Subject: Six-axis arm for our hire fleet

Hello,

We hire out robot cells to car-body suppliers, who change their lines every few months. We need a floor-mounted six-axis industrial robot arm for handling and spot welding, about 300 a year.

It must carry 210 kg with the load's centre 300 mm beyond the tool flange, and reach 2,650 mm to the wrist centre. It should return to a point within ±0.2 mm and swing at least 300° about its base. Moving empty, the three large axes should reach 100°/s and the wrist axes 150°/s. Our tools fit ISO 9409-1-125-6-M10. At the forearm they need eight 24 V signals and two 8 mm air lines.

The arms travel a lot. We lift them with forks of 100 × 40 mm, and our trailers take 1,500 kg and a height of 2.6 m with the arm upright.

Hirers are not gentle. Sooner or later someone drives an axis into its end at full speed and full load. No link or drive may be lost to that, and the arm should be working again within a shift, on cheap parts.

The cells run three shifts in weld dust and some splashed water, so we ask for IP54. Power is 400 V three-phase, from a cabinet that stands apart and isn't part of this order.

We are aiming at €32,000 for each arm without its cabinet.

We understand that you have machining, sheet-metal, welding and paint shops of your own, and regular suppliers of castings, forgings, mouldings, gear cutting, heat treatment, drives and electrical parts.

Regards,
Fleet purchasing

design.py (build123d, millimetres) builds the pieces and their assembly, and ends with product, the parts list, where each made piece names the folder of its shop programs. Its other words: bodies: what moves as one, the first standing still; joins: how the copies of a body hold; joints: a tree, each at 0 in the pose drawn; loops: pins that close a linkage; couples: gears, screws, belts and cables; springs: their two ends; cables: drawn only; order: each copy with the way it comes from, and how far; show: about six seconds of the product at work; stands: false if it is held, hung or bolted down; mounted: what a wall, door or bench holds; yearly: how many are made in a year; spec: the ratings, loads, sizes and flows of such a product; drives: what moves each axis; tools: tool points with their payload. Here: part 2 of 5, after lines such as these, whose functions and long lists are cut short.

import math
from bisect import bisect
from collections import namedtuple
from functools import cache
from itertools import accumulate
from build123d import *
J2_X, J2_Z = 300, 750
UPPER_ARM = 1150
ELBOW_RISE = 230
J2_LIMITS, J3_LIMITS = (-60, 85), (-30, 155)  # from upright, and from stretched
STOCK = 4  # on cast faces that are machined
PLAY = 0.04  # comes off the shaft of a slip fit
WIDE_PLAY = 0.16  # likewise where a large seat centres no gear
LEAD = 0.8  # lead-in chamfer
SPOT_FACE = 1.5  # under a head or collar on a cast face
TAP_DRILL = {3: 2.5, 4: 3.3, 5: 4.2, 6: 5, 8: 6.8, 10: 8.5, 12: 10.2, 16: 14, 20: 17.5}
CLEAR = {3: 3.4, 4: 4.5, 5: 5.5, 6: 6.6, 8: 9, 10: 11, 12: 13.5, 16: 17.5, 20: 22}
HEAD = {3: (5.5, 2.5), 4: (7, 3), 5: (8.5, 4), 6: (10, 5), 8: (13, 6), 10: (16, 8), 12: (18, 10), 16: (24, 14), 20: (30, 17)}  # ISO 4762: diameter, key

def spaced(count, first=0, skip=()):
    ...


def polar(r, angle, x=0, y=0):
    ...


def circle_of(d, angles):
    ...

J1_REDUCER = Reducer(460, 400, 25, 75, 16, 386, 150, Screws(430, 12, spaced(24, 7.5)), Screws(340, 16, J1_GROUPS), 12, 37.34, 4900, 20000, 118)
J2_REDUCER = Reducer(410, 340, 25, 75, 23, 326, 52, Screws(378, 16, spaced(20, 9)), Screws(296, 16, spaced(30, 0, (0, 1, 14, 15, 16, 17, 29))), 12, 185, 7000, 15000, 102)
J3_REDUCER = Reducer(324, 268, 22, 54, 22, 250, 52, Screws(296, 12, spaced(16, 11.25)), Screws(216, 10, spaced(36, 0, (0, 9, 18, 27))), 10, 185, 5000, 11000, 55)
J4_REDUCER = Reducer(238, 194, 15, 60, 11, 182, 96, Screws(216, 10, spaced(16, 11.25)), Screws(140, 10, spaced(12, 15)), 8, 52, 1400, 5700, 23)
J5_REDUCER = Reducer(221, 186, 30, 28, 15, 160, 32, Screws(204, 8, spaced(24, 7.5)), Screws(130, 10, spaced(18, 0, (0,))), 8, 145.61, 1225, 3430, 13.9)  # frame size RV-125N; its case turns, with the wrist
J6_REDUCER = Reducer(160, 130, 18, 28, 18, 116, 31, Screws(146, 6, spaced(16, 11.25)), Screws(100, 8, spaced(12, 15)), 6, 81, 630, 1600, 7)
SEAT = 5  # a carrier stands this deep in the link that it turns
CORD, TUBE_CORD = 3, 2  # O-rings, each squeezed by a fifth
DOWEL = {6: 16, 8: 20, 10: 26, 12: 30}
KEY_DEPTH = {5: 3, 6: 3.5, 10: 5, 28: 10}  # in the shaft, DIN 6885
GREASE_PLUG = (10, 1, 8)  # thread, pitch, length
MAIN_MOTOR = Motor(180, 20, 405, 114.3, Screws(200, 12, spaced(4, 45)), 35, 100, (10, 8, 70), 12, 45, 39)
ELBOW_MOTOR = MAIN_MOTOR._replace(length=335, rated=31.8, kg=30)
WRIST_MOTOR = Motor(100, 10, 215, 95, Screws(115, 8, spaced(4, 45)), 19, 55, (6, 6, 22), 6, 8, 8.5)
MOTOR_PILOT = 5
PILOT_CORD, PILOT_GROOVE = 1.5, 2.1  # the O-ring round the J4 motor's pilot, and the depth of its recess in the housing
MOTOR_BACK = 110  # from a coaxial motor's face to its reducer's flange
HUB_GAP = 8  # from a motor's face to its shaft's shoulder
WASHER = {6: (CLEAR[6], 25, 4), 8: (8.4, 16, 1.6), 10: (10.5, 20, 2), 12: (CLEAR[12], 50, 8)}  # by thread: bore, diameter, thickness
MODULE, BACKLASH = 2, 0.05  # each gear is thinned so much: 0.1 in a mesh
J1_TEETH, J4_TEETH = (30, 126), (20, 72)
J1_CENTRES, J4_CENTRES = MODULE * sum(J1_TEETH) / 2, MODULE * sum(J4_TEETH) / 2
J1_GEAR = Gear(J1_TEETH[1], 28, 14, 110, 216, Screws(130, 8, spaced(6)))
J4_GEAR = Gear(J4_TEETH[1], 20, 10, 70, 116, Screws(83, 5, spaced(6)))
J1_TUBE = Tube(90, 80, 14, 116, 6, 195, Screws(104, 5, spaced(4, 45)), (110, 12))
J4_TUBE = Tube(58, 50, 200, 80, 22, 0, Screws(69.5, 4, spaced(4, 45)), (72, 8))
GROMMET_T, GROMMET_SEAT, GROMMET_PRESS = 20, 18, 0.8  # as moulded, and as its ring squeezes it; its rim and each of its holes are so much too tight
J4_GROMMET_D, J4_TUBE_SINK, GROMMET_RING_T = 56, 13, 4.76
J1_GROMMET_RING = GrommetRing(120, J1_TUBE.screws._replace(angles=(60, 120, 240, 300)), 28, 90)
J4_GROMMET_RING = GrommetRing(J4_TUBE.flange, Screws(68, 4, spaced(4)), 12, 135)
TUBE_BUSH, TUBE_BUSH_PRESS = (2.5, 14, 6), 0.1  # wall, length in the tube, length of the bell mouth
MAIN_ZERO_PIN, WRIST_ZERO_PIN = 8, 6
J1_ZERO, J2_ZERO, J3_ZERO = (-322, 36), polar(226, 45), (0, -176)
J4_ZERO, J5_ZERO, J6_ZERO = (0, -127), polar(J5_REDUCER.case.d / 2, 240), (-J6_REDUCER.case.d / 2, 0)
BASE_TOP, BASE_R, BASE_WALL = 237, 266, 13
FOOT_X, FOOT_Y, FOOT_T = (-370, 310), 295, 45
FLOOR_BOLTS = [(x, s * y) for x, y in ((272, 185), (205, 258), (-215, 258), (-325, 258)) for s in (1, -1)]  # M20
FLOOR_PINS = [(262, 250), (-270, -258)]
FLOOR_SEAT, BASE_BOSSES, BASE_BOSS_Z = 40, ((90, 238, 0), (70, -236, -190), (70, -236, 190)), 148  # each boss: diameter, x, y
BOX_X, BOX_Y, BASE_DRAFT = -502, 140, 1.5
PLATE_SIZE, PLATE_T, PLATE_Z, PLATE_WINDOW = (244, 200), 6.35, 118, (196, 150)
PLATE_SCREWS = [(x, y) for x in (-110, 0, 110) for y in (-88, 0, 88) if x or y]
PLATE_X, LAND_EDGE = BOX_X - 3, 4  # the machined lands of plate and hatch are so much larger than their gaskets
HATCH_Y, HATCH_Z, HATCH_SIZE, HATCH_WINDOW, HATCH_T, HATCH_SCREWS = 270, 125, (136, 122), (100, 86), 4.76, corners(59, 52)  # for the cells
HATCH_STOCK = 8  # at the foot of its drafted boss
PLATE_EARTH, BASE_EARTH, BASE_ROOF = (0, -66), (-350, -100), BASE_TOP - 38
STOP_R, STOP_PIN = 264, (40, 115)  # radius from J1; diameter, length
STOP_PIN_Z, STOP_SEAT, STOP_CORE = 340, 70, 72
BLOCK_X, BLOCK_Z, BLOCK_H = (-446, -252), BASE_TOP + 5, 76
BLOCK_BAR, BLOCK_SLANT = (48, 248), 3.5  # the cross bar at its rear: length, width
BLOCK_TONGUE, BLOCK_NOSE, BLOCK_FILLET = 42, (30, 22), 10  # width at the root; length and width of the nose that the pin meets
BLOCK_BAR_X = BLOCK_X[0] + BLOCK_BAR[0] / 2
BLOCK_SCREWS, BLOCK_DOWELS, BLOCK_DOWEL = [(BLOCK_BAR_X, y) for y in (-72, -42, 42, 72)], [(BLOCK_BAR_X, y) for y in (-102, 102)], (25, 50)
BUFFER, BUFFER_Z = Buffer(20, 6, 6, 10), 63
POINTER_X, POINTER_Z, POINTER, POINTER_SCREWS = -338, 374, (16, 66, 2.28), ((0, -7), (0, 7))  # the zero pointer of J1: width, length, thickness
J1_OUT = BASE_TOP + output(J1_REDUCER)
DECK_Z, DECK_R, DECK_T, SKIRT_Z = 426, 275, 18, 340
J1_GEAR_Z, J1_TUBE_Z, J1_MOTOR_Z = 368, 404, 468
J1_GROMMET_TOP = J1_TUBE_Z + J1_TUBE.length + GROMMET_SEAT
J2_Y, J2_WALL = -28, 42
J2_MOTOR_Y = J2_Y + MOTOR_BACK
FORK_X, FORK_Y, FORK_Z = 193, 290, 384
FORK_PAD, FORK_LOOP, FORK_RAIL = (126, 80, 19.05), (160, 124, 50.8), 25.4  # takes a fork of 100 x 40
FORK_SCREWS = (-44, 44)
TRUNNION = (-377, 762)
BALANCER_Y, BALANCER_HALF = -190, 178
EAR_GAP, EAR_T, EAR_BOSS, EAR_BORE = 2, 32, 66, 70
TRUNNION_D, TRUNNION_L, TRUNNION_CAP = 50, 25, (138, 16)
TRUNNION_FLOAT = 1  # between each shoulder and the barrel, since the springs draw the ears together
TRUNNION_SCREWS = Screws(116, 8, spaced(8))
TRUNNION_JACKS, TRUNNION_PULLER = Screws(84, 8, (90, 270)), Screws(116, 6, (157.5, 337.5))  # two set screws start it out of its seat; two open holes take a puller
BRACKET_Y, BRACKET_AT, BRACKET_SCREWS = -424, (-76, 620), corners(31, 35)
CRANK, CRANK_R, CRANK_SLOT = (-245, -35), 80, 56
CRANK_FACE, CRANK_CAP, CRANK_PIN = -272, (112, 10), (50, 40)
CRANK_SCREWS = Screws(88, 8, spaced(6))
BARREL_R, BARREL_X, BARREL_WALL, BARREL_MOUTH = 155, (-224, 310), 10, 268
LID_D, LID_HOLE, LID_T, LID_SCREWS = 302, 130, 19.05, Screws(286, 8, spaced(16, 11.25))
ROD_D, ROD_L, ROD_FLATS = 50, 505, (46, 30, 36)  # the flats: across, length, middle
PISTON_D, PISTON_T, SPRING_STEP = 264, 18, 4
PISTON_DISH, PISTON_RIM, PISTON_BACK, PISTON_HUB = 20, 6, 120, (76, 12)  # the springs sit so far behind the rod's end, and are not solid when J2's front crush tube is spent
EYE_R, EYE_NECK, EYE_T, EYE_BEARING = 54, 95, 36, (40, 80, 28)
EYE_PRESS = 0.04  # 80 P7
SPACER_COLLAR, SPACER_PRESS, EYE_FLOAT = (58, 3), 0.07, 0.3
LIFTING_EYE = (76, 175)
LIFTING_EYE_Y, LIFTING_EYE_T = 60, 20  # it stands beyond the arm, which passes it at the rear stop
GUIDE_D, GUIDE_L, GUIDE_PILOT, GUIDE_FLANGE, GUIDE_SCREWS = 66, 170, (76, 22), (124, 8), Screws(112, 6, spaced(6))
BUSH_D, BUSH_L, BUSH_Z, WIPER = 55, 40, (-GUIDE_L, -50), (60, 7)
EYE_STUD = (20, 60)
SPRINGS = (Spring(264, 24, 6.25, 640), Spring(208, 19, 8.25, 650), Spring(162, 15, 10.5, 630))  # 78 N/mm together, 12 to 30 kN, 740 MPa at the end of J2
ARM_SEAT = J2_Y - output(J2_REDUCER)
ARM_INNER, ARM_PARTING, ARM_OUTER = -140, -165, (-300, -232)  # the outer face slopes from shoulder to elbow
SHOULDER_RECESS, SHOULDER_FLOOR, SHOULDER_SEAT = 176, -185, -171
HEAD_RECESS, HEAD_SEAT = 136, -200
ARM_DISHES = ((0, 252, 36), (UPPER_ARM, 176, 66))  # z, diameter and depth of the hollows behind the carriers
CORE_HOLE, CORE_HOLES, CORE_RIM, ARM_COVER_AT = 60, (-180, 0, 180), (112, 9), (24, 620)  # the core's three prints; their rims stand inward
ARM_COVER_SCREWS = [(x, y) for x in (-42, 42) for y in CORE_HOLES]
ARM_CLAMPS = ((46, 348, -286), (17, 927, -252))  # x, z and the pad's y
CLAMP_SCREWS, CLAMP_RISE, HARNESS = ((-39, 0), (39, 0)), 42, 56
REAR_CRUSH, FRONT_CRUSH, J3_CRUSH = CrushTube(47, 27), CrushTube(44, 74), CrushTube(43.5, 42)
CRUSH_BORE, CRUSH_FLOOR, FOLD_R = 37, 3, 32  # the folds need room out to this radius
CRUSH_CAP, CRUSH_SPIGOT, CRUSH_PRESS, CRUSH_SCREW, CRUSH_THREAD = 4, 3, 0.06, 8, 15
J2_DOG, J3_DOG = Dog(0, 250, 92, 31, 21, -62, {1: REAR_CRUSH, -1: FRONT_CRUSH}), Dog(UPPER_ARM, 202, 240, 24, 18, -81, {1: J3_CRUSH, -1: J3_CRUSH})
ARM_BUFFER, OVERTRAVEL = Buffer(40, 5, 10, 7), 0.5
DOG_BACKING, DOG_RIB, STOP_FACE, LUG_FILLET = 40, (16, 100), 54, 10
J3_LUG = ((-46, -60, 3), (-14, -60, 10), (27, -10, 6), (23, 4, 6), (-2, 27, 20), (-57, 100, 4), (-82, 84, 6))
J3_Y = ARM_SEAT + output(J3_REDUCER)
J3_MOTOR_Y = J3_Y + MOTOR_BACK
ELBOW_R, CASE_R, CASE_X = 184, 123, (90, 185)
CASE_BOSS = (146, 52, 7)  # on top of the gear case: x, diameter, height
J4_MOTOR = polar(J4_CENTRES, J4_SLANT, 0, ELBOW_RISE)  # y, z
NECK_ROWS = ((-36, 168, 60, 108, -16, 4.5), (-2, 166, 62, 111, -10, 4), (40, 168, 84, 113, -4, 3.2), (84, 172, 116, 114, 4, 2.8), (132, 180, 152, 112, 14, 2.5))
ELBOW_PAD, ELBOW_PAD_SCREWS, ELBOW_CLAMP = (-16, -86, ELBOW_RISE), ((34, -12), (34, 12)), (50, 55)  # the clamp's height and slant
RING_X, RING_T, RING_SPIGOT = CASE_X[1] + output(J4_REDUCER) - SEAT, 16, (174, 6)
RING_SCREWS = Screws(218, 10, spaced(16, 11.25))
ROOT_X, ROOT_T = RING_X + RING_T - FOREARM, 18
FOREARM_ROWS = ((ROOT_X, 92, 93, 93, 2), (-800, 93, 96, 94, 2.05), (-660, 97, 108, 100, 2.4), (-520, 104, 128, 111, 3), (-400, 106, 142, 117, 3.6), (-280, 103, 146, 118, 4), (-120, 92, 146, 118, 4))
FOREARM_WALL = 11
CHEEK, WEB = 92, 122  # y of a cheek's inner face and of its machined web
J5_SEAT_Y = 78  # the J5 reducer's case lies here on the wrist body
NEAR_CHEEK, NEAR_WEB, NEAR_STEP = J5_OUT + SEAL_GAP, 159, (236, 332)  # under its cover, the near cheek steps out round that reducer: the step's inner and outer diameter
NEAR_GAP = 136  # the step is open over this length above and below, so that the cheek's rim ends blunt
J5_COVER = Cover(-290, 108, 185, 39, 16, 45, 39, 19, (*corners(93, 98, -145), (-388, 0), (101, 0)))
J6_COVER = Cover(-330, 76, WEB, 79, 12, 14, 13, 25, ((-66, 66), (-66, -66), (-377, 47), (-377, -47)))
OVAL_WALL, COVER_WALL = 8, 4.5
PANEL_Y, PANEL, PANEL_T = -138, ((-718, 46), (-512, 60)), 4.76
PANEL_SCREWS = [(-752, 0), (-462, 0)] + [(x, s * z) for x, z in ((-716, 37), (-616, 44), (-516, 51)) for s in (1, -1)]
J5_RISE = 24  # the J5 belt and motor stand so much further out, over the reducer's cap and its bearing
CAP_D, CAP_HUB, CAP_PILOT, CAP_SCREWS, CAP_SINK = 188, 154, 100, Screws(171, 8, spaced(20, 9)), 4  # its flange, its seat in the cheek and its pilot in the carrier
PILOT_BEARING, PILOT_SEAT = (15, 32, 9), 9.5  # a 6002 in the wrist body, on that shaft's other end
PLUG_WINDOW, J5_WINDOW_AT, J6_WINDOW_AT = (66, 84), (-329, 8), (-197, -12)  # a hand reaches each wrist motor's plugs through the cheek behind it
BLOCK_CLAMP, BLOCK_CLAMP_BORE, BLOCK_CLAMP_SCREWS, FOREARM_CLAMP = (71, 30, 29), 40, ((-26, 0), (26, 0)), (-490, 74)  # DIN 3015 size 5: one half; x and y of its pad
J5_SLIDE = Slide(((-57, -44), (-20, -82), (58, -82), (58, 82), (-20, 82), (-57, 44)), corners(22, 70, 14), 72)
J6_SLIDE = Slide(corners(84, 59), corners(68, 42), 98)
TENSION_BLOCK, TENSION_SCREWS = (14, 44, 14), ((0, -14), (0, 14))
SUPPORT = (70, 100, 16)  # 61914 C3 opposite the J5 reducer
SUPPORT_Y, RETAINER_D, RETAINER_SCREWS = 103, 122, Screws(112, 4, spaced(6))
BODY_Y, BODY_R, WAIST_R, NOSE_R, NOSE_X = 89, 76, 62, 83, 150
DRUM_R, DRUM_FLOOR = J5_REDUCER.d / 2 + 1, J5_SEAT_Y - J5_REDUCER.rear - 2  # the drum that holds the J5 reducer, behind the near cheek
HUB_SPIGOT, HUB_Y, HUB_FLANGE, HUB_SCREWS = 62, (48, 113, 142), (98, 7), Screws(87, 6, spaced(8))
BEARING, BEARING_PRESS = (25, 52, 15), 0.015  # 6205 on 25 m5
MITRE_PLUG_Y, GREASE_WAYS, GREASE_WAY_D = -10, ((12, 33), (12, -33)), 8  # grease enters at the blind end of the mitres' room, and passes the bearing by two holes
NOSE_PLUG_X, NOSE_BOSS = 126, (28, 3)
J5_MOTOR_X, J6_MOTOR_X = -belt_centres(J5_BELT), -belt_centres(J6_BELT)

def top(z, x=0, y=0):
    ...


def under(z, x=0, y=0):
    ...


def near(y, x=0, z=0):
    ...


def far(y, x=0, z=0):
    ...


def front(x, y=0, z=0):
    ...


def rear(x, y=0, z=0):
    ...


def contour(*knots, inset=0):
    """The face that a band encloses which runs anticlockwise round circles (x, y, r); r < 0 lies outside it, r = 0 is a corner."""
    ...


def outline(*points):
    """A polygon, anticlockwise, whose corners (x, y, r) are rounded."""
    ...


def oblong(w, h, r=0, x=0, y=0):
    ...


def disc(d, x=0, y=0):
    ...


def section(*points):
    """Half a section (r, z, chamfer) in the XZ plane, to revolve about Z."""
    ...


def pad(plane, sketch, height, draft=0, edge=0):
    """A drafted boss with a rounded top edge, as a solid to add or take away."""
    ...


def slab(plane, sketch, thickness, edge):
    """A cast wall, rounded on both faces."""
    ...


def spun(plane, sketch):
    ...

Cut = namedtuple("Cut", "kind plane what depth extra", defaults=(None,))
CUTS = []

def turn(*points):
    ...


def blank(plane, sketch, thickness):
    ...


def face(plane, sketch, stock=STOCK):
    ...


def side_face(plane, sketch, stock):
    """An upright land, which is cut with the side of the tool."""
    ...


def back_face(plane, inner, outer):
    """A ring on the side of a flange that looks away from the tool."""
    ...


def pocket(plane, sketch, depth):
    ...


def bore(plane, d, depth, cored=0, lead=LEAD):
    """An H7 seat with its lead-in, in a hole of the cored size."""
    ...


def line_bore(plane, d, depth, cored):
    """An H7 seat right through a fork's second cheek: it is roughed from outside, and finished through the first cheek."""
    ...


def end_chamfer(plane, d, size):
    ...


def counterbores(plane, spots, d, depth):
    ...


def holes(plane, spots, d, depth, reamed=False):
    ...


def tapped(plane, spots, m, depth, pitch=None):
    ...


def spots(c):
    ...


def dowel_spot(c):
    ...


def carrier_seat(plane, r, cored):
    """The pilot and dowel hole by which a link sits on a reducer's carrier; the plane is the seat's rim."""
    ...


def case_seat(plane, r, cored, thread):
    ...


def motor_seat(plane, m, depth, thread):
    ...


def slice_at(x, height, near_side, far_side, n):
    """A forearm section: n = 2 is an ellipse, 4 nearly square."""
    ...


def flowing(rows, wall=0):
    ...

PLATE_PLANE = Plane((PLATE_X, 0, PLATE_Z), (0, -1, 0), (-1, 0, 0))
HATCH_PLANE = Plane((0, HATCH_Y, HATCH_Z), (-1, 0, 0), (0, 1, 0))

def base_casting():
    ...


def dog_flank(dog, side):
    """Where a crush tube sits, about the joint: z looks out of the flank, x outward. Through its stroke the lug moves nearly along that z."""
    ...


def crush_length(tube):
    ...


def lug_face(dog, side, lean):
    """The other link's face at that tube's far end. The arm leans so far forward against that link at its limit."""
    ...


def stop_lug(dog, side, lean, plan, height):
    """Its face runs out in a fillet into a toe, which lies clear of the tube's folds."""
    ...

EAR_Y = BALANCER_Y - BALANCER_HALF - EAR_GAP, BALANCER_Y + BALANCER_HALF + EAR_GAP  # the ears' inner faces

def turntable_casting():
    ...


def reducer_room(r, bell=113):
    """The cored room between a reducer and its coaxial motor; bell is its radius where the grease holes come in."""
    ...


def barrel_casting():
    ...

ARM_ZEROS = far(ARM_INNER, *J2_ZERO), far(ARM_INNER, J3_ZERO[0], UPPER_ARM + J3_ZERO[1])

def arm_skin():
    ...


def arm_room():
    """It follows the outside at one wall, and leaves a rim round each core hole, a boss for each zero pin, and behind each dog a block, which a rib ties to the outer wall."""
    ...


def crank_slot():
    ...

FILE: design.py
@cache
def arm_casting():
    dishes = [pad(near(ARM_SEAT + SEAT + STOCK, 0, z), disc(d), depth + SEAT + STOCK, 8, 14) for z, d, depth in ARM_DISHES]
    pin_core = pad(far(CRANK_FACE - 2 * STOCK, *CRANK), disc(CRANK_PIN[0] - 2 * STOCK), BALANCER_Y - CRANK_FACE)
    return arm_skin() - arm_room() - crank_slot() - pin_core - dishes - pad(near(ARM_PARTING), disc(104), 118, 4, 16)


NECK_STOP = Plane(lug_face(J3_DOG, -1, 90 - J3_LIMITS[0])).reverse()  # the neck's end is the elbow's second lug


@cache
def elbow_casting():
    x0, x1 = CASE_X
    top_z = ELBOW_PAD[2] + STOCK
    with BuildPart() as elbow:
        add(pad(far(J3_Y + 3), contour((0, 0, ELBOW_R), (-14, -20, ELBOW_R - 9)), 34, 3, 10))
        add(spun(far(J3_Y + 30), Plane.XZ * outline((0, 0), (170, 0), (124, 30, 50), (122, MOTOR_BACK - 30 + STOCK), (0, MOTOR_BACK - 30 + STOCK))))
        add(slab(near(J3_Y + 32), outline((60, 100), (100, -100), (166, -40, 20), (181, 30, 30), (181, 190), (60, 190)), 27, 8))
        add(pad(near(J3_Y + 30), oblong(24, 44, 4, 170, 52), 23, 0, 3))  # lug at the web's foot
        neck = Solid.make_loft([Pos(0, 0, z) * slice_at(x, *sizes) for x, z, *sizes in NECK_ROWS])
        add(neck.fillet(10, neck.faces().sort_by(Axis.X)[0].edges()))
        add(pad(top(top_z - 34), oblong(70, 58, 10, 5, -83), 34, 2))
        add(pad(top(top_z), oblong(90, 120, 9, -8, -86), 30, -20), mode=Mode.SUBTRACT)  # flat for the bracket
        add(pad(NECK_STOP.reverse(), disc(STOP_FACE), 20))
        add(pad(NECK_STOP, oblong(90, 2 * FOLD_R, 6), 30), mode=Mode.SUBTRACT)
        add(pad(rear(x1 - 2), contour((0, -ELBOW_RISE, CASE_R), (J4_MOTOR[0], -J4_MOTOR[1], 80)), x1 - x0 - 5, 1, 20))
        add(pad(front(x1 - 10, 0, ELBOW_RISE), disc(J4_REDUCER.d + 2), 10 + STOCK))
        add(pad(top(ELBOW_RISE + CASE_R - 8, CASE_BOSS[0]), disc(CASE_BOSS[1]), CASE_BOSS[2] + 8, 20, 4))
        add(pad(front(x1 - 22, 0, ELBOW_RISE), oblong(40, 30, 8, -8, J4_ZERO[1] + 4), 19))  # zero pin's lug
        add(pad(rear(x0 + 2, 0, ELBOW_RISE), disc(92), 92, -5), mode=Mode.SUBTRACT)  # way for the cables
        add(pad(rear(x0 - 88, 0, ELBOW_RISE), disc(110), 90), mode=Mode.SUBTRACT)
        add(pad(rear(x0 + 16), contour((0, -ELBOW_RISE, 38), (J4_MOTOR[0], -J4_MOTOR[1], 68)), 16 + STOCK))
        add(pad(rear(x0 + 16, 0, ELBOW_RISE), disc(90), 16 + STOCK, 16))
        add(pad(near(J3_Y + 2), disc(J3_REDUCER.d + 22), 100), mode=Mode.SUBTRACT)
        add(stop_lug(J3_DOG, 1, 90 - J3_LIMITS[1], outline(*J3_LUG), 92) - pad(near(0), disc(J3_REDUCER.d + 10), 120) - pad(front(x1 - 0.5), oblong(400, 400), 20))  # the housing can still stand on its J4 face
        add(pad(near(J3_Y + 6), disc(J3_REDUCER.d + 4), 6 + STOCK))
        add(spun(far(J3_Y), reducer_room(J3_REDUCER)), mode=Mode.SUBTRACT)
        add(spun(front(0, 0, ELBOW_RISE), section((0, 70), (25, 70), (25, x0 + 14), (82, x0 + 14), (93, x0 + 30), (93, 200), (0, 200))), mode=Mode.SUBTRACT)
        add(spun(front(0, *J4_MOTOR), section((0, 70), (43.5, 70), (43.5, x0 + 34), (28, x0 + 50), (28, x0 + 67), (12, x0 + 67), (8, x0 + 71), (0, x0 + 71))), mode=Mode.SUBTRACT)  # 4 clear of the pinion's screw
        for y, z in circle_of(WRIST_MOTOR.screws.d, (135, 225)):  # these keep the motor's holes out of the grease
            add(pad(front(x0 + 12, J4_MOTOR[0] + y, J4_MOTOR[1] + z), disc(24), 18, 3))
    return elbow.part


def oval(c, inset=0):
    return contour((c.x, 0, c.r), (0, 0, c.r), inset=inset)


def panel_plan(inset=0):
    return contour(*((x, 0, r) for x, r in PANEL), inset=inset)


def belt_room(c):
    """The oval's inside, with a lug for each cover screw."""
    with BuildSketch() as room:
        add(oval(c, OVAL_WALL))
        with Locations(*c.screws):
            Circle(8, mode=Mode.SUBTRACT)
        if c is J5_COVER:
            Circle(CAP_D / 2 + 2)
    return room.sketch.face()


J5_WEB, J6_WEB = near(-WEB - J5_RISE, J5_MOTOR_X), far(WEB, J6_MOTOR_X)  # each wrist motor drives from one cheek
J5_PAD = ((-61, -46, 9), (-22, -85, 9), (84, -85, 9), (84, 85, 9), (-22, 85, 9), (-61, 46, 9))
FOREARM_CLAMP_PLANE = Plane((*FOREARM_CLAMP, 0), (0, 0, -1), (0, -1, 0))


@cache
def forearm_casting():
    with BuildPart() as fore:
        add(flowing(FOREARM_ROWS))
        add(pad(front(ROOT_X - STOCK), disc(J4_REDUCER.d), ROOT_T + 2 * STOCK))
        add(pad(front(ROOT_X + 2), oblong(24, 36, 4, 0, J4_ZERO[1] + 10), ROOT_T - 4))  # zero pin's lug
        add(pad(near(-60), contour((-772, 0, 60), (-330, 0, 92)), -PANEL_Y - 62, 6, 10))
        add(pad(near(PANEL_Y + 6), panel_plan(-2), 6 + STOCK))
        for plane in (near(-80), far(80)):
            add(pad(plane, oblong(90, 12, 0, ROOT_X + 55), 22, 5, 3))  # rib
        add(pad(far(-J5_COVER.rim - STOCK), oval(J5_COVER), J5_COVER.rim + STOCK - CHEEK, 0, 16))
        add(pad(near(WEB + STOCK), oval(J6_COVER), WEB + STOCK - CHEEK, 0, 6))
        add(pad(front(J5_COVER.r - 6, -157), oblong(46, 56, 6), 6.4, 10))  # foot to stand on in the fixture
        add(pad(near(CHEEK + 40), outline((130, -130), (130, 130), (-197, 130), (-141, 50, 30), (-141, -50, 30), (-197, -130)), 2 * CHEEK + 40) - pad(far(CHEEK), oval(J6_COVER), 50), mode=Mode.SUBTRACT)
        with BuildPart(mode=Mode.SUBTRACT):
            add(flowing(FOREARM_ROWS, FOREARM_WALL))
            add(pad(near(105), outline((-700, -120), (-202, -120), (-152, -49), (-152, 49), (-202, 120), (-700, 120)), 211) + pad(front(ROOT_X), oblong(300, 300), 300), mode=Mode.INTERSECT)
        add(pad(front(ROOT_X - STOCK), disc(RING_SPIGOT[0] - 2 * STOCK), 20), mode=Mode.SUBTRACT)
        add(pad(near(-50), panel_plan(17), 100), mode=Mode.SUBTRACT)
        add(pad(near(-40), contour((-772, 0, 44), (-420, 0, 68)), 78, 3, 10), mode=Mode.SUBTRACT)
        add([pad(near(1 - CHEEK), plan, NEAR_CHEEK - CHEEK + 1, 2, 6) for plan in (disc(NEAR_STEP[0]), oblong(NEAR_GAP, 260, 10))], mode=Mode.SUBTRACT)
        add(pad(near(-WEB - STOCK), belt_room(J5_COVER), 70) - pad(near(-WEB), disc(NEAR_STEP[1]), NEAR_WEB - WEB + STOCK, 35, 8), mode=Mode.SUBTRACT)
        add(pad(J5_WEB.offset(-J5_RISE), outline(*J5_PAD), J5_RISE + STOCK, 3))
        add(pad(far(FOREARM_CLAMP[1], FOREARM_CLAMP[0]), oblong(BLOCK_CLAMP[1] + 2, BLOCK_CLAMP[0] + 3, 4), 32))
        for plane in (far(CHEEK, *J5_WINDOW_AT), near(-CHEEK, *J6_WINDOW_AT)):
            add(pad(plane, oblong(*PLUG_WINDOW, 14), 50), mode=Mode.SUBTRACT)
        for web, d in ((J5_WEB, CAP_HUB), (J6_WEB, SUPPORT[1])):
            add(pad(web.offset(-60), oblong(110, 106, 16), 70), mode=Mode.SUBTRACT)
            add(pad(web.offset(-60), disc(d - 2 * STOCK, -web.origin.X), 80), mode=Mode.SUBTRACT)
    return fore.part


@cache
def cover_skin(c):
    with BuildPart() as cover:
        add(pad(top(-STOCK), oval(c), c.skirt + STOCK, 2))
        add(pad(top(c.skirt), oval(c, (c.skirt + STOCK) * math.tan(math.radians(2))), c.height - c.skirt, c.slope, 8))
        for x, y in c.screws * (c.sunk < c.height):
            out = math.degrees(math.atan2(y, min(x - c.x, 0)))
            add(pad(top(c.sunk), contour((x, y, 6.5), (*polar(20, out, x, y), 9)), c.height, -1.5), mode=Mode.SUBTRACT)
    return cover.part


@cache
def cover_casting(c):
    with BuildPart() as cover:
        add(cover_skin(c))
        with BuildPart(mode=Mode.SUBTRACT):
            add(pad(top(-STOCK), oval(c, OVAL_WALL - 1), c.skirt + STOCK, 2))
            add(pad(top(c.skirt), oval(c, OVAL_WALL - 1 + (c.skirt + STOCK) * math.tan(math.radians(2))), c.height - c.skirt - COVER_WALL, c.slope, 4))
            for x, y in c.screws:
                add(pad(under(c.height, x, y), disc(c.lug), c.height + STOCK, 1.5), mode=Mode.SUBTRACT)
    return cover.part

@cache
def wrist_casting():
    with BuildPart() as body:
        end, mouth, seat = BODY_Y + STOCK, HUB_SPIGOT / 2 - STOCK, -J5_SEAT_Y - STOCK
        add(spun(far(0), Plane.XZ * outline((0, seat), (DRUM_R, seat), (DRUM_R, -52, 8), (96, -36, 12), (WAIST_R, -32, 10), (WAIST_R, 30, 20), (BODY_R, 50, 20), (BODY_R, end), (0, end))))
        add(spun(front(0), Plane.XZ * outline((0, 0), (56, 0), (66, 84, 30), (NOSE_R, 116, 14), (NOSE_R, NOSE_X + STOCK), (0, NOSE_X + STOCK))))
        add(pad(near(12), outline((30, -40), (48, -104, 5), (76, -104, 5), (92, -40)), 24, 0, 3))  # lug under the neck
        add(pad(near(5 - NOSE_R, NOSE_PLUG_X), disc(NOSE_BOSS[0]), NOSE_BOSS[1] + 5, 10, 2))
        add(pad(near(-DRUM_FLOOR - STOCK), disc(J5_REDUCER.spigot - 2 * STOCK), J5_REDUCER.rear + STOCK), mode=Mode.SUBTRACT)
        add(spun(far(0), Plane.XZ * outline((0, -28), (42, -28, 12), (42, 30, 8), (mouth, 44), (mouth, end), (0, end))), mode=Mode.SUBTRACT)
        add(spun(front(0), Plane.XZ * outline((0, 0), (22, 0), (22, 68), (41, 72), (41, 100, 8), (J6_REDUCER.spigot / 2 - STOCK, 120, 8), (J6_REDUCER.spigot / 2 - STOCK, NOSE_X + STOCK), (0, NOSE_X + STOCK))), mode=Mode.SUBTRACT)
    return body.part


# ================================================================ cast pieces, machined
def grease_holes(plane, places, depth):
    holes(plane, places, GREASE_PLUG[0] - GREASE_PLUG[1], depth)
    tapped(plane, places, GREASE_PLUG[0], GREASE_PLUG[2] + 1, GREASE_PLUG[1])


BELL_PLUGS = ((0, 106), (0, -106))
J1_PLUGS, J4_PLUGS, J6_PLUGS = ((-72, -72), (72, -72)), ((30, -70), (24, 72)), (near(-NOSE_R - NOSE_BOSS[1], NOSE_PLUG_X), rear(-WAIST_R, MITRE_PLUG_Y))
BASE_EARTH_PLANE = under(BASE_ROOF, *BASE_EARTH)
J1_MOTOR_PLANE, J2_MOTOR_PLANE, J3_MOTOR_PLANE = top(J1_MOTOR_Z, 0, J1_CENTRES), far(J2_MOTOR_Y, J2_X, J2_Z), far(J3_MOTOR_Y)
J1_TUBE_PLANE, J4_TUBE_PLANE = under(J1_TUBE_Z), rear(CASE_X[0], 0, ELBOW_RISE)
EAR_PLANES = near(EAR_Y[0] - EAR_BOSS, *TRUNNION), far(EAR_Y[1] + EAR_BOSS, *TRUNNION)
FORK_PLANES = near(-FORK_Y, 0, FORK_Z), far(FORK_Y, 0, FORK_Z)
FORK_HOLES = [(x + dx, 0) for x in (-FORK_X, FORK_X) for dx in FORK_SCREWS]
POINTER_PLANE = rear(POINTER_X, 0, POINTER_Z)


def make_base():
    with BuildPart() as base:
        add(base_casting())
        face(under(0), oblong(FOOT_X[1] - BOX_X + 20, 2 * FOOT_Y + 20, 0, (FOOT_X[1] + BOX_X) / 2))
        face(top(BASE_TOP), disc(J1_REDUCER.d + 16) - disc(J1_REDUCER.spigot - 16), BLOCK_Z + STOCK - BASE_TOP)
        face(top(BLOCK_Z), oblong(BLOCK_BAR[0] + 22, BLOCK_BAR[1] + 18, 0, BLOCK_BAR_X))
        case_seat(top(BASE_TOP), J1_REDUCER, J1_REDUCER.spigot - 2 * STOCK, 28)
        for spot in BLOCK_DOWELS:
            bore(top(BLOCK_Z, *spot), BLOCK_DOWEL[0], BLOCK_DOWEL[1] / 2, 0)
        holes(top(BASE_TOP - STOCK - 1), [J1_ZERO], MAIN_ZERO_PIN, 16, reamed=True)
        tapped(top(BLOCK_Z), BLOCK_SCREWS, 16, 28)
        counterbores(top(FOOT_T), FLOOR_BOLTS, FLOOR_SEAT, SPOT_FACE)
        holes(top(FOOT_T - SPOT_FACE), FLOOR_BOLTS, CLEAR[20], FOOT_T)
        holes(top(FOOT_T), FLOOR_PINS, 16, FOOT_T + 2, reamed=True)
        side_face(PLATE_PLANE, oblong(PLATE_SIZE[0] + 16, PLATE_SIZE[1] + 2 * LAND_EDGE + 2, 0, 0, 1), STOCK)
        side_face(HATCH_PLANE, oblong(HATCH_SIZE[0] + 32, HATCH_SIZE[1] + 2 * LAND_EDGE + 12, 0, 0, 6), HATCH_STOCK - 1.5)
        tapped(PLATE_PLANE, PLATE_SCREWS, 6, 11)
        tapped(HATCH_PLANE, HATCH_SCREWS, 6, 12)
        tapped(BASE_EARTH_PLANE, [(0, 0)], 6, 10)
    return base.part


def make_turntable():
    with BuildPart() as table:
        add(turntable_casting())
        face(under(J1_OUT - SEAT), disc(414) - disc(J1_REDUCER.carrier - 12))
        carrier_seat(under(J1_OUT - SEAT), J1_REDUCER, 266)
        counterbores(top(DECK_Z), spots(J1_REDUCER.out), 26, SPOT_FACE)
        holes(top(DECK_Z - SPOT_FACE), spots(J1_REDUCER.out), CLEAR[16], DECK_Z - J1_OUT)
        face(under(STOP_PIN_Z, STOP_R), disc(62))
        bore(under(STOP_PIN_Z, STOP_R), STOP_PIN[0], STOP_SEAT, STOP_PIN[0] - 2 * STOCK)
        tapped(under(STOP_PIN_Z + STOP_CORE, STOP_R), [(0, 0)], 12, 19)
        face(J1_MOTOR_PLANE, oblong(196, 196, 8))
        motor_seat(J1_MOTOR_PLANE, MAIN_MOTOR, MOTOR_PILOT + 4, 23)
        face(J1_TUBE_PLANE, disc(J1_TUBE.flange + 10) - disc(J1_TUBE.d - 20))
        bore(J1_TUBE_PLANE, J1_TUBE.d, J1_GROMMET_TOP + 1 - J1_TUBE_Z, J1_TUBE.d - 2 * STOCK)
        tapped(J1_TUBE_PLANE, spots(J1_TUBE.screws), 5, 12)
        tapped(top(J1_GROMMET_TOP), spots(J1_GROMMET_RING.screws), 5, 9)
        tapped(POINTER_PLANE, POINTER_SCREWS, 4, 8)
        grease_holes(top(DECK_Z), J1_PLUGS, 24)
        face(near(J2_Y, J2_X, J2_Z), disc(J2_REDUCER.d + 12) - disc(J2_REDUCER.spigot - 20))
        case_seat(near(J2_Y, J2_X, J2_Z), J2_REDUCER, J2_REDUCER.spigot - 2 * STOCK, 29)
        face(J2_MOTOR_PLANE, disc(250) - disc(100))
        motor_seat(J2_MOTOR_PLANE, MAIN_MOTOR, MOTOR_PILOT + 4, 23)
        grease_holes(J2_MOTOR_PLANE, BELL_PLUGS, 56)
        for plane in EAR_PLANES:
            face(plane, disc(170) - disc(56))
            bore(plane, EAR_BORE, EAR_BOSS + 1, EAR_BORE - 2 * STOCK)
            tapped(plane, spots(TRUNNION_SCREWS), 8, 19)
        for plane in FORK_PLANES:
            for x in (-FORK_X, FORK_X):
                face(plane, oblong(FORK_PAD[0] + 14, 94, 8, x, 2 * plane.y_dir.Z * -1))
            tapped(plane, FORK_HOLES, 16, 29)
        face(near(BRACKET_Y, *BRACKET_AT), oblong(132, 138, 8))
        tapped(near(BRACKET_Y, *BRACKET_AT), BRACKET_SCREWS, 10, 21)
        holes(under(359, *J1_ZERO), [(0, 0)], MAIN_ZERO_PIN, 33, reamed=True)
        holes(far(J2_Y + J2_WALL + 1, J2_X + J2_ZERO[0], J2_Z + J2_ZERO[1]), [(0, 0)], MAIN_ZERO_PIN, J2_WALL, reamed=True)
    return table.part


BARREL_SIDES = near(-BALANCER_HALF), far(BALANCER_HALF)


def make_balancer_barrel():
    with BuildPart() as barrel:
        add(barrel_casting())
        for plane in BARREL_SIDES:
            face(plane, disc(110))
            bore(plane, TRUNNION_D + 5, TRUNNION_L + 1)
        face(rear(BARREL_X[0]), disc(170))  # to stand on while the mouth is bored
        face(front(BARREL_X[1]), disc(2 * BARREL_R + 4) - disc(BARREL_MOUTH - 20))
        bore(front(BARREL_X[1]), BARREL_MOUTH, 36, BARREL_MOUTH - 2 * STOCK)
        tapped(front(BARREL_X[1]), spots(LID_SCREWS), 8, 18)
        holes(near(LIFTING_EYE_Y, *LIFTING_EYE), [(0, 0)], 25, LIFTING_EYE_T + 2)  # lifting eye
    return barrel.part


ARM_SEATS = (far(ARM_SEAT + SEAT), J2_REDUCER), (far(ARM_SEAT + SEAT, 0, UPPER_ARM), J3_REDUCER)
ARM_CLAMP_PLANES = [near(y, x, z) for x, z, y in ARM_CLAMPS]
SPACER_SEAT = far(ARM_INNER - SPOT_FACE, *CRANK)
DOG_TOPS = [far(dog.y + STOP_FACE / 2, *polar(dog.r, dog.angle, 0, dog.z)) for dog in (J2_DOG, J3_DOG)]
DOG_STOPS = [Plane(Pos(0, 0, dog.z) * dog_flank(dog, side)) for dog, side in ((J2_DOG, 1), (J2_DOG, -1), (J3_DOG, 1))]


def make_upper_arm():
    with BuildPart() as arm:
        add(arm_casting())
        for (plane, r), cored in zip(ARM_SEATS, (240, 164)):
            face(plane, disc(r.spigot + 30) - disc(cored))
            carrier_seat(plane, r, cored)
        face(SPACER_SEAT, disc(SPACER_COLLAR[0] + 4), SPOT_FACE)
        bore(SPACER_SEAT, CRANK_PIN[0], 23)
        counterbores(near(SHOULDER_FLOOR - 1), spots(J2_REDUCER.out), 26, SHOULDER_SEAT - SHOULDER_FLOOR + 1)
        holes(near(SHOULDER_SEAT), spots(J2_REDUCER.out), CLEAR[16], ARM_SEAT - SHOULDER_SEAT + 2)
        face(near(HEAD_SEAT, 0, UPPER_ARM), disc(J3_REDUCER.out.d + 24) - disc(J3_REDUCER.out.d - 24))
        holes(near(HEAD_SEAT, 0, UPPER_ARM), spots(J3_REDUCER.out), CLEAR[10], ARM_SEAT - HEAD_SEAT + 2)
        face(near(CRANK_FACE, *CRANK), disc(172))
        bore(near(CRANK_FACE, *CRANK), CRANK_PIN[0], BALANCER_Y - CRANK_SLOT / 2 - CRANK_FACE + 1, CRANK_PIN[0] - 2 * STOCK)
        tapped(near(CRANK_FACE, *CRANK), spots(CRANK_SCREWS), 8, 17)
        for plane in ARM_CLAMP_PLANES:
            face(plane, oblong(108, 52, 8))
            tapped(plane, CLAMP_SCREWS, 6, 13)
        tapped(far(ARM_INNER, *ARM_COVER_AT), ARM_COVER_SCREWS, 5, 10)
        for plane in DOG_TOPS:
            face(plane, disc(116))
        for plane in DOG_STOPS:
            tapped(plane, [(0, 0)], CRUSH_SCREW, CRUSH_THREAD)
        for plane in ARM_ZEROS:
            holes(plane, [(0, 0)], MAIN_ZERO_PIN, 14, reamed=True)
    return arm.part


J4_MOTOR_PLANE = rear(CASE_X[0], *J4_MOTOR)


def make_elbow_housing():
    with BuildPart() as elbow:
        add(elbow_casting())
        face(near(J3_Y), disc(J3_REDUCER.d + 8) - disc(J3_REDUCER.spigot - 20))
        case_seat(near(J3_Y), J3_REDUCER, J3_REDUCER.spigot - 2 * STOCK, 24)
        face(J3_MOTOR_PLANE, disc(250) - disc(100))
        motor_seat(J3_MOTOR_PLANE, ELBOW_MOTOR, MOTOR_PILOT + 4, 23)
        grease_holes(J3_MOTOR_PLANE, BELL_PLUGS, 56)
        face(front(CASE_X[1], 0, ELBOW_RISE), disc(J4_REDUCER.d + 8) - disc(J4_REDUCER.spigot - 20))
        case_seat(front(CASE_X[1], 0, ELBOW_RISE), J4_REDUCER, J4_REDUCER.spigot - 2 * STOCK, 18)
        face(J4_TUBE_PLANE, disc(J4_TUBE.flange + 2))
        face(J4_MOTOR_PLANE, disc(140))
        motor_seat(J4_MOTOR_PLANE, WRIST_MOTOR, MOTOR_PILOT + 4, 17)
        bore(J4_MOTOR_PLANE, WRIST_MOTOR.pilot + 1.6 * PILOT_CORD, PILOT_GROOVE, WRIST_MOTOR.pilot - 2 * STOCK, 0.3)
        bore(J4_TUBE_PLANE, J4_TUBE.d, 16, J4_TUBE.d - 2 * STOCK)
        tapped(J4_TUBE_PLANE, spots(J4_TUBE.screws), 4, 9)
        grease_holes(J4_TUBE_PLANE.offset(-3), J4_PLUGS, 16)
        face(top(ELBOW_PAD[2], *ELBOW_PAD[:2]), oblong(86, 96, 9, 8, 0))
        tapped(top(ELBOW_PAD[2], *ELBOW_PAD[:2]), ELBOW_PAD_SCREWS, 8, 16)
        tapped(NECK_STOP, [(0, 0)], CRUSH_SCREW, CRUSH_THREAD)
        holes(near(J3_Y + 3, *J3_ZERO), [(0, 0)], MAIN_ZERO_PIN, 36, reamed=True)
        holes(front(CASE_X[1] - 3, 0, ELBOW_RISE), [J4_ZERO], WRIST_ZERO_PIN, 12, reamed=True)
    return elbow.part


def shifted(places, dx):
    return [(x + dx, y) for x, y in places]


def make_forearm():
    with BuildPart() as fore:
        add(forearm_casting())
        face(rear(ROOT_X), disc(J4_REDUCER.d + 8) - disc(RING_SPIGOT[0] - 20))
        bore(rear(ROOT_X), RING_SPIGOT[0], RING_SPIGOT[1] + 2, RING_SPIGOT[0] - 2 * STOCK)
        back_face(rear(ROOT_X + ROOT_T), RING_SCREWS.d - WASHER[10][1] - 3, J4_REDUCER.d + 2)
        holes(rear(ROOT_X), spots(RING_SCREWS), CLEAR[10], ROOT_T + 1)
        holes(rear(ROOT_X), dowel_spot(RING_SCREWS), J4_REDUCER.dowel, ROOT_T + 2, reamed=True)
        holes(rear(ROOT_X + 2, *J4_ZERO), [(0, 0)], WRIST_ZERO_PIN, ROOT_T - 2, reamed=True)
        for plane, c in ((near(-J5_COVER.rim), J5_COVER), (far(WEB), J6_COVER)):
            face(plane, oval(c, -4))
            tapped(plane, c.screws, 5, 15)
        pocket(J5_WEB.offset(STOCK), outline(*J5_PAD), STOCK)
        pocket(near(-NEAR_WEB - STOCK), disc(CAP_D + 2), STOCK)
        for web, slide in ((J5_WEB, J5_SLIDE), (J6_WEB, J6_SLIDE)):
            tapped(web, slide.screws, 8, 20)
            tapped(web, shifted(TENSION_SCREWS, slide.block), 5, 10)
        bore(near(-NEAR_WEB), CAP_HUB, NEAR_WEB - NEAR_CHEEK + 1, CAP_HUB - 2 * STOCK)
        tapped(near(-NEAR_WEB), spots(CAP_SCREWS), CAP_SCREWS.m, 20)
        holes(near(-NEAR_WEB), dowel_spot(CAP_SCREWS), J5_REDUCER.dowel, DOWEL[J5_REDUCER.dowel] / 2 + 3, reamed=True)
        holes(far(-NEAR_CHEEK, *J5_ZERO), [(0, 0)], WRIST_ZERO_PIN, 10, reamed=True)
        line_bore(near(CHEEK), SUPPORT[1], WEB - CHEEK, SUPPORT[1] - 2 * STOCK)
        tapped(far(WEB), spots(RETAINER_SCREWS), 4, 12)
        face(near(PANEL_Y), panel_plan(-5))
        tapped(near(PANEL_Y), PANEL_SCREWS, 4, 12)
        tapped(FOREARM_CLAMP_PLANE, BLOCK_CLAMP_SCREWS, 6, 15)
    return fore.part


COVER_SEAT = 10


def belt_cover(c):
    with BuildPart() as cover:
        add(cover_casting(c))
        face(under(0), oval(c, -4) - oval(c, 24))
        counterbores(top(c.sunk), c.screws, 10, c.sunk - COVER_SEAT)
        holes(under(0), c.screws, CLEAR[5], COVER_SEAT + 1)
    return cover.part


def make_j5_belt_cover():
    return belt_cover(J5_COVER)


def make_j6_belt_cover():
    return belt_cover(J6_COVER)


def make_wrist_body():
    with BuildPart() as body:
        add(wrist_casting())
        face(near(-J5_SEAT_Y), disc(2 * DRUM_R + 2) - disc(J5_REDUCER.spigot - 20), NOSE_R + NOSE_BOSS[1] - J5_SEAT_Y)
        pocket(near(-DRUM_FLOOR - STOCK), disc(J5_REDUCER.spigot - 2 * STOCK), STOCK)
        case_seat(near(-J5_SEAT_Y), J5_REDUCER, J5_REDUCER.spigot - 2 * STOCK, 14)
        bore(near(-DRUM_FLOOR), PILOT_BEARING[1], PILOT_SEAT, 0, 0.5)
        counterbores(near(PILOT_SEAT - DRUM_FLOOR), [(0, 0)], PILOT_BEARING[1] - 6, 1.5)
        face(far(BODY_Y), disc(2 * BODY_R + 4))
        bore(far(BODY_Y), HUB_SPIGOT, BODY_Y - HUB_Y[0] + 2, HUB_SPIGOT - 2 * STOCK)
        tapped(far(BODY_Y), spots(HUB_SCREWS), 6, 15)
        face(front(NOSE_X), disc(2 * NOSE_R + 4) - disc(100))
        case_seat(front(NOSE_X), J6_REDUCER, J6_REDUCER.spigot - 2 * STOCK, 14)
        bore(front(72), BEARING[1], 40, BEARING[1] - 2 * STOCK, 0)
        holes(front(73), GREASE_WAYS, GREASE_WAY_D, 56)
        holes(near(-J5_SEAT_Y), [J5_ZERO], WRIST_ZERO_PIN, 42, reamed=True)
        for plane in J6_PLUGS:
            grease_holes(plane, [(0, 0)], 42)
    return body.part


# ================================================================ turned and milled pieces
def teeth(count):
    """Involute teeth of the module, the first on +x."""
    pitch, base = MODULE * count / 2, MODULE * count / 2 * math.cos(math.radians(20))
    root, tip = pitch - 1.25 * MODULE, pitch + MODULE
    involute = lambda r: math.degrees(math.tan(a := math.acos(min(base / r, 1))) - a)
    half = lambda r: math.degrees((math.pi * MODULE / 4 - BACKLASH / 2) / pitch) + involute(pitch) - involute(r)
    foot = root + 0.3 * MODULE
    flank = [(root, half(foot) + math.degrees(0.2 * MODULE / root)), *((r, half(r)) for r in (foot, pitch - 0.4 * MODULE, pitch, pitch + 0.5 * MODULE, tip))]
    edges = []
    for a in spaced(count):
        rise, fall = [polar(r, a - h) for r, h in flank], [polar(r, a + h) for r, h in flank[::-1]]
        edges += [Edge.make_line(*rise[:2]), Edge.make_spline([Vector(p) for p in rise[1:]]), Edge.make_line(rise[-1], fall[0]), Edge.make_spline([Vector(p) for p in fall[:-1]]), Edge.make_line(*fall[-2:])]
        edges.append(Edge.make_line(fall[-1], polar(root, a + 360 / count - flank[0][1])))
    return Face(Wire(edges))


def hob(count, z0, z1):
    CUTS.append(Cut("hob", top(z0), count, z1 - z0))
    extrude(top(z0 - 1) * (disc(MODULE * (count + 6)) - teeth(count)), z1 - z0 + 2, dir=(0, 0, 1), mode=Mode.SUBTRACT)


def keyway_top(d, key):
    return d / 2 + key[1] - KEY_DEPTH[key[0]] + 0.3


def hub_keyway(d, key, z0, z1):
    CUTS.append(Cut("broach", top(z0), key[0], z1 - z0, keyway_top(d, key)))
    extrude(top(z0) * oblong(keyway_top(d, key), key[0], 0, keyway_top(d, key) / 2), z1 - z0, dir=(0, 0, 1), mode=Mode.SUBTRACT)


def key_plan(key):
    return contour(((key[0] - key[2]) / 2, 0, key[0] / 2), ((key[2] - key[0]) / 2, 0, key[0] / 2))


def key_plane(d, z):
    """Where a shaft's keyway opens, toward +x."""
    return Plane((d / 2, 0, z), (0, 0, 1), (1, 0, 0))


def shaft_keyway(d, key, z):
    pocket(key_plane(d, z), key_plan(key), KEY_DEPTH[key[0]])


def centre_gear(g):
    tip = MODULE * (g.teeth + 2) / 2
    with BuildPart() as gear:
        turn((g.bore / 2, 0, LEAD), (tip, 0), (tip, g.width), (g.recess / 2, g.width, LEAD), (g.recess / 2, g.web), (g.bore / 2, g.web, LEAD))
        holes(top(g.web), spots(g.screws), CLEAR[g.screws.m], g.web + 1)
        hob(g.teeth, 0, g.width)
    return gear.part


def make_j1_centre_gear():
    return centre_gear(J1_GEAR)


def make_j4_centre_gear():
    return centre_gear(J4_GEAR)


def hub_length(m):
    return m.reach - HUB_GAP + 2


def pinion(m, count, width, hub):
    tip, length = MODULE * (count + 2) / 2, hub_length(m)
    with BuildPart() as gear:
        turn((m.shaft / 2, 0, 0.5), (hub / 2, 0, LEAD), (hub / 2, length - width), (tip, length - width), (tip, length), (m.shaft / 2, length, 0.5))
        hub_keyway(m.shaft, m.key, 0, length)
        hob(count, length - width, length)
    return gear.part


def make_j1_pinion():
    return pinion(MAIN_MOTOR, J1_TEETH[0], J1_GEAR.width + 4, 52)


def make_j4_pinion():
    return pinion(WRIST_MOTOR, J4_TEETH[0], J4_GEAR.width + 4, 33)


def end_washer(m):
    """Holds a hub on a shaft's end."""
    hole, d, t = WASHER[m]
    with BuildPart() as washer:
        turn((hole / 2, 0), (d / 2, 0, 0.3), (d / 2, t, LEAD), (hole / 2, t))
    return washer.part


def make_pinion_washer():
    return end_washer(12)


def make_shaft_washer():
    return end_washer(6)


def groove(d, z0, z1, outer):
    CUTS.append(Cut("groove", top(z0), d, z1 - z0, outer))
    revolve(section((d / 2, z0), (outer / 2 + 1, z0), (outer / 2 + 1, z1), (d / 2, z1)), Axis.Z, mode=Mode.SUBTRACT)


TUBE_SEAL_Z = -8


def cable_tube(t):
    r = (t.d - WIDE_PLAY) / 2
    seat, floor = J4_GROMMET_D / 2, t.plate - GROMMET_SEAT
    end = [(r, t.plate), (r, t.tail, 2), (t.bore / 2, t.tail, 1)] if t.tail else [(seat, t.plate, 0.5), (seat, floor), (t.bore / 2, floor, 0.5)]
    with BuildPart() as tube:
        turn((t.bore / 2, -t.length, 1), (r, -t.length, 2), (r, 0), (t.flange / 2, 0), (t.flange / 2, t.plate, LEAD), *end)
        groove(t.d - 1.6 * TUBE_CORD, TUBE_SEAL_Z - 1.325, TUBE_SEAL_Z + 1.325, t.d)
        if t.tail:
            holes(under(0), spots(t.screws), CLEAR[t.screws.m], t.plate + 1)
        else:
            counterbores(top(t.plate), spots(t.screws), HEAD[t.screws.m][0] + 0.5, J4_TUBE_SINK)
            holes(top(t.plate - J4_TUBE_SINK), spots(t.screws), CLEAR[t.screws.m], t.plate - J4_TUBE_SINK + 1)
            tapped(top(t.plate), spots(J4_GROMMET_RING.screws), t.screws.m, 9)
    return tube.part


def make_j1_cable_tube():
    return cable_tube(J1_TUBE)


def make_j4_cable_tube():
    return cable_tube(J4_TUBE)

def tube_bush(t):
    """A bell mouth, on which the cables slide where they leave the steel tube."""
    wall, length, mouth = TUBE_BUSH
    seat, hole, rim = (t.bore + TUBE_BUSH_PRESS) / 2, t.bore / 2 - wall, t.d / 2 - 1
    with BuildPart() as bush:
        turn((hole, -length, 1), (seat, -length, 0.5), (seat, 0), (rim, 0), (rim, mouth, 0.5), (rim - 1.5, mouth), (hole + 0.6, mouth / 3), (hole, -mouth / 3))
    return bush.part


def make_j1_tube_bush():
    return tube_bush(J1_TUBE)


def make_j4_tube_bush():
    return tube_bush(J4_TUBE)


def make_stop_pin():
    r, length = (STOP_PIN[0] - PLAY) / 2, STOP_PIN[1]
    with BuildPart() as pin:
        turn((CLEAR[12] / 2, 0), (r, 0, LEAD), (r, length, 2), (10, length, 0.5), (10, length - 13), (CLEAR[12] / 2, length - 13))
    return pin.part


BUFFER_PLANES = near(-BLOCK_NOSE[1] / 2, -STOP_R, BUFFER_Z), far(BLOCK_NOSE[1] / 2, -STOP_R, BUFFER_Z)
BLOCK_REAR, BLOCK_SINK = Plane(Pos(BLOCK_X[0], 0, 0) * Rot(0, BLOCK_SLANT - 90, 0)), 20


def block_plan():
    (x0, x1), (length, width), (nose, thin) = BLOCK_X, BLOCK_BAR, BLOCK_NOSE
    half = (x1, thin / 2, 2), (x1 - nose, thin / 2, 60), (x0 + length, BLOCK_TONGUE / 2, BLOCK_FILLET), (x0 + length, width / 2, 8), (x0, width / 2, 8)
    return outline(*half, *((x, -y, r) for x, y, r in half[::-1]))


def make_stop_block():
    """The dowels at the cross bar's ends take the blow and its turning moment into the base, the screws its tipping moment. The tongue lies loose."""
    with BuildPart() as block:
        blank(top(0), block_plan(), BLOCK_H)
        face(BLOCK_REAR, oblong(BLOCK_H + 4, BLOCK_BAR[1] + 4, 0, BLOCK_H / 2), 5)
        counterbores(top(BLOCK_H), BLOCK_SCREWS, 26, BLOCK_SINK)
        holes(top(BLOCK_H - BLOCK_SINK), BLOCK_SCREWS, CLEAR[16], BLOCK_H - BLOCK_SINK + 1)
        for spot in BLOCK_DOWELS:
            bore(under(0, *spot), BLOCK_DOWEL[0], BLOCK_DOWEL[1] / 2 + 2, 0)
        holes(top(BLOCK_H), [(POINTER_X - POINTER[2] / 2, 0)], 4, 1)  # the pointer's mark
        tapped(BUFFER_PLANES[0], [(0, 0)], BUFFER.m, BLOCK_NOSE[1] + 2)
    return block.part


def crush_tube(t):
    """Its wall sets the force at which it folds."""
    length = crush_length(t)
    with BuildPart() as tube:
        turn((0, 0), (t.d / 2, 0, 0.5), (t.d / 2, length, 0.3), (CRUSH_BORE / 2, length, 0.5), (CRUSH_BORE / 2, CRUSH_FLOOR), (0, CRUSH_FLOOR))
        holes(under(0), [(0, 0)], CLEAR[CRUSH_SCREW], CRUSH_FLOOR + 1)
    return tube.part


def make_j2_rear_crush_tube():
    return crush_tube(REAR_CRUSH)


def make_j2_front_crush_tube():
    return crush_tube(FRONT_CRUSH)


def make_j3_crush_tube():
    return crush_tube(J3_CRUSH)


def make_crush_cap():
    """With the buffer out, a key reaches the tube's screw through its thread."""
    spigot, rim = (CRUSH_BORE + CRUSH_PRESS) / 2, REAR_CRUSH.d / 2
    with BuildPart() as cap:
        turn((0, -CRUSH_SPIGOT), (spigot, -CRUSH_SPIGOT, 0.5), (spigot, 0), (rim, 0), (rim, CRUSH_CAP, 0.5), (0, CRUSH_CAP))
        tapped(top(CRUSH_CAP), [(0, 0)], ARM_BUFFER.m, CRUSH_CAP + CRUSH_SPIGOT + 3)
    return cap.part


TRUNNION_STEP = EAR_BOSS + EAR_GAP - TRUNNION_FLOAT


def make_trunnion():
    d, t = TRUNNION_CAP
    pilot, pin, step = (EAR_BORE - WIDE_PLAY) / 2, (TRUNNION_D - PLAY) / 2, TRUNNION_STEP
    with BuildPart() as cap:
        turn((0, -step - TRUNNION_L), (pin, -step - TRUNNION_L, 1), (pin, -step), (pilot, -step, 1), (pilot, 0), (d / 2, 0), (d / 2, t, 2), (0, t))
        counterbores(top(t), spots(TRUNNION_SCREWS), 14.5, t / 2)
        holes(top(t / 2), spots(TRUNNION_SCREWS), CLEAR[8], t / 2 + 1)
        for c in (TRUNNION_JACKS, TRUNNION_PULLER):
            tapped(top(t), spots(c), c.m, t + 2.5)
    return cap.part


def make_crank_pin():
    d, t = CRANK_CAP
    big, small = ((v - PLAY) / 2 for v in CRANK_PIN)
    step, end = CRANK_FACE - BALANCER_Y + EYE_BEARING[2] / 2, CRANK_FACE - ARM_INNER + 1
    with BuildPart() as pin:
        turn((0, end), (small, end, 1), (small, step), (big, step, 1), (big, 0), (d / 2, 0), (d / 2, t, 1.5), (0, t))
        holes(top(t), spots(CRANK_SCREWS), CLEAR[8], t + 1)
    return pin.part


SPACER_L = ARM_INNER - SPOT_FACE - BALANCER_Y - EYE_BEARING[2] / 2 - EYE_FLOAT


def make_eye_spacer():
    """Drawn into the crank's inner cheek with a bolt once the eye is in, it carries the pin's end and keeps the eye's bearing in the middle of the slot."""
    (outer, inner), (d, t) = ((v + SPACER_PRESS) / 2 for v in CRANK_PIN), SPACER_COLLAR  # pressing closes the bore to its size
    with BuildPart() as spacer:
        turn((inner, -SPACER_L, LEAD), (outer, -SPACER_L, LEAD), (outer, 0), (d / 2, 0), (d / 2, t, 0.5), (inner, t, 0.5))
    return spacer.part


def spring_steps(z, way):
    """A seat for each spring, with a pilot for its bore; the first seat lies at z."""
    points = []
    for k, s in enumerate(SPRINGS):
        r = s.d / 2 - s.wire - 1
        points += [(r, z + way * k * SPRING_STEP), (r, z + way * (k + 1) * SPRING_STEP, LEAD)]
    return points


LID_SPIGOT = 5


def make_balancer_lid():
    with BuildPart() as lid:
        blank(top(0), disc(LID_D) - disc(LID_HOLE), LID_T)
        holes(top(LID_T), spots(LID_SCREWS), CLEAR[8], LID_T + 1)
    return lid.part


def make_spring_seat():
    """It is centred by the barrel's mouth, carries the rod's guide, and is pressed against the lid by the springs."""
    spigot, steps, hole, t = (BARREL_MOUTH - WIDE_PLAY) / 2, spring_steps(-LID_SPIGOT, -1)[:-1], GUIDE_PILOT[0] / 2, GUIDE_PILOT[1]
    with BuildPart() as seat:
        turn((hole, -t, LEAD), (steps[-1][0], -t, 2), *steps[::-1], (spigot, -LID_SPIGOT, LEAD), (spigot, 0, 0.5), (hole, 0, LEAD))
        tapped(top(0), spots(GUIDE_SCREWS), GUIDE_SCREWS.m, 14)
    return seat.part


GUIDE_NOSE, GUIDE_CONE = 50, LID_T - GUIDE_FLANGE[1]
NIPPLE_PLANE = Plane((0, GUIDE_NOSE - GUIDE_CONE / 2, LID_T - GUIDE_CONE / 2), (1, 0, 0), (0, 1, 1))


def make_rod_guide():
    """Its two bushes, 120 apart, carry the piston's overhang; grease enters between the wiper and the first."""
    (d, t), pilot, hole, wiper = GUIDE_FLANGE, (GUIDE_PILOT[0] - PLAY) / 2, BUSH_D / 2, LID_T - WIPER[1]
    outside = (GUIDE_D / 2, -GUIDE_L, 1), (GUIDE_D / 2, -GUIDE_PILOT[1]), (pilot, -GUIDE_PILOT[1], LEAD), (pilot, 0), (d / 2, 0), (d / 2, t, 0.5), (GUIDE_NOSE, t), (GUIDE_NOSE - GUIDE_CONE, LID_T)
    with BuildPart() as guide:
        turn((hole, -GUIDE_L, LEAD), *outside, (WIPER[0] / 2, LID_T, 0.5), (WIPER[0] / 2, wiper), (hole, wiper, LEAD))
        holes(top(t), spots(GUIDE_SCREWS), CLEAR[GUIDE_SCREWS.m], t + 1)
        holes(NIPPLE_PLANE, [(0, 0)], TAP_DRILL[6], 28)
        tapped(NIPPLE_PLANE, [(0, 0)], 6, 8)
    return guide.part


def make_piston():
    """Its back follows the barrel's bottom, and the screw's head is sunk in it."""
    steps, back, (hub, height), sink = spring_steps(-PISTON_DISH, 1), -PISTON_T - PISTON_DISH, PISTON_HUB, HEAD[20][0] / 2 + 1.5
    rim = (PISTON_BACK / 2, back), (PISTON_D / 2, -PISTON_DISH - PISTON_RIM), (PISTON_D / 2, -PISTON_DISH, 1)
    with BuildPart() as piston:
        turn((CLEAR[20] / 2, -PISTON_T), (sink, -PISTON_T), (sink, back, 0.5), *rim, *steps, (hub / 2, steps[-1][1]), (hub / 2, height, 1), (ROD_D / 2, height, LEAD), (ROD_D / 2, 0), (CLEAR[20] / 2, 0))
    return piston.part


def make_balancer_rod():
    """It is held by the flats while the eye is tightened; they never reach the guide."""
    r, (across, length, z) = (ROD_D - PLAY) / 2, ROD_FLATS
    with BuildPart() as rod:
        extrude(disc(2 * r), ROD_L, dir=(0, 0, 1))
        for plane in (under(0), top(ROD_L)):
            end_chamfer(plane, 2 * r, 1)
        for plane in (front(across / 2, 0, z), rear(-across / 2, 0, z)):
            face(plane, oblong(ROD_D, length, 9), r - across / 2 + 0.5)
        tapped(under(0), [(0, 0)], 20, 40)
        tapped(top(ROD_L), [(0, 0)], EYE_STUD[0], EYE_STUD[1] / 2 + 4)
    return rod.part


def make_rod_eye():
    with BuildPart() as eye:
        blank(top(-EYE_T / 2), contour((0, 0, EYE_R), (-74, 44, -22), (-EYE_NECK, 22, 0), (-EYE_NECK, -22, 0), (-74, -44, -22)), EYE_T)
        bore(top(EYE_T / 2), EYE_BEARING[1] - 8, EYE_T + 1, 0, 0)
        bore(top(EYE_T / 2), EYE_BEARING[1] - EYE_PRESS, (EYE_T + EYE_BEARING[2]) / 2, EYE_BEARING[1] - 8)
        tapped(rear(-EYE_NECK), [(0, 0)], 20, 34)
    return eye.part


def coil(s, length):
    with BuildPart() as spring:
        extrude(disc(s.d) - disc(s.d - 2 * s.wire), length, dir=(0, 0, 1))
    return spring.part


def spring_length(k):
    return BARREL_X[1] - LID_SPIGOT - ROD_X + PISTON_DISH - 2 * k * SPRING_STEP


def make_outer_spring():
    return coil(SPRINGS[0], spring_length(0))


def make_middle_spring():
    return coil(SPRINGS[1], spring_length(1))


def make_inner_spring():
    return coil(SPRINGS[2], spring_length(2))
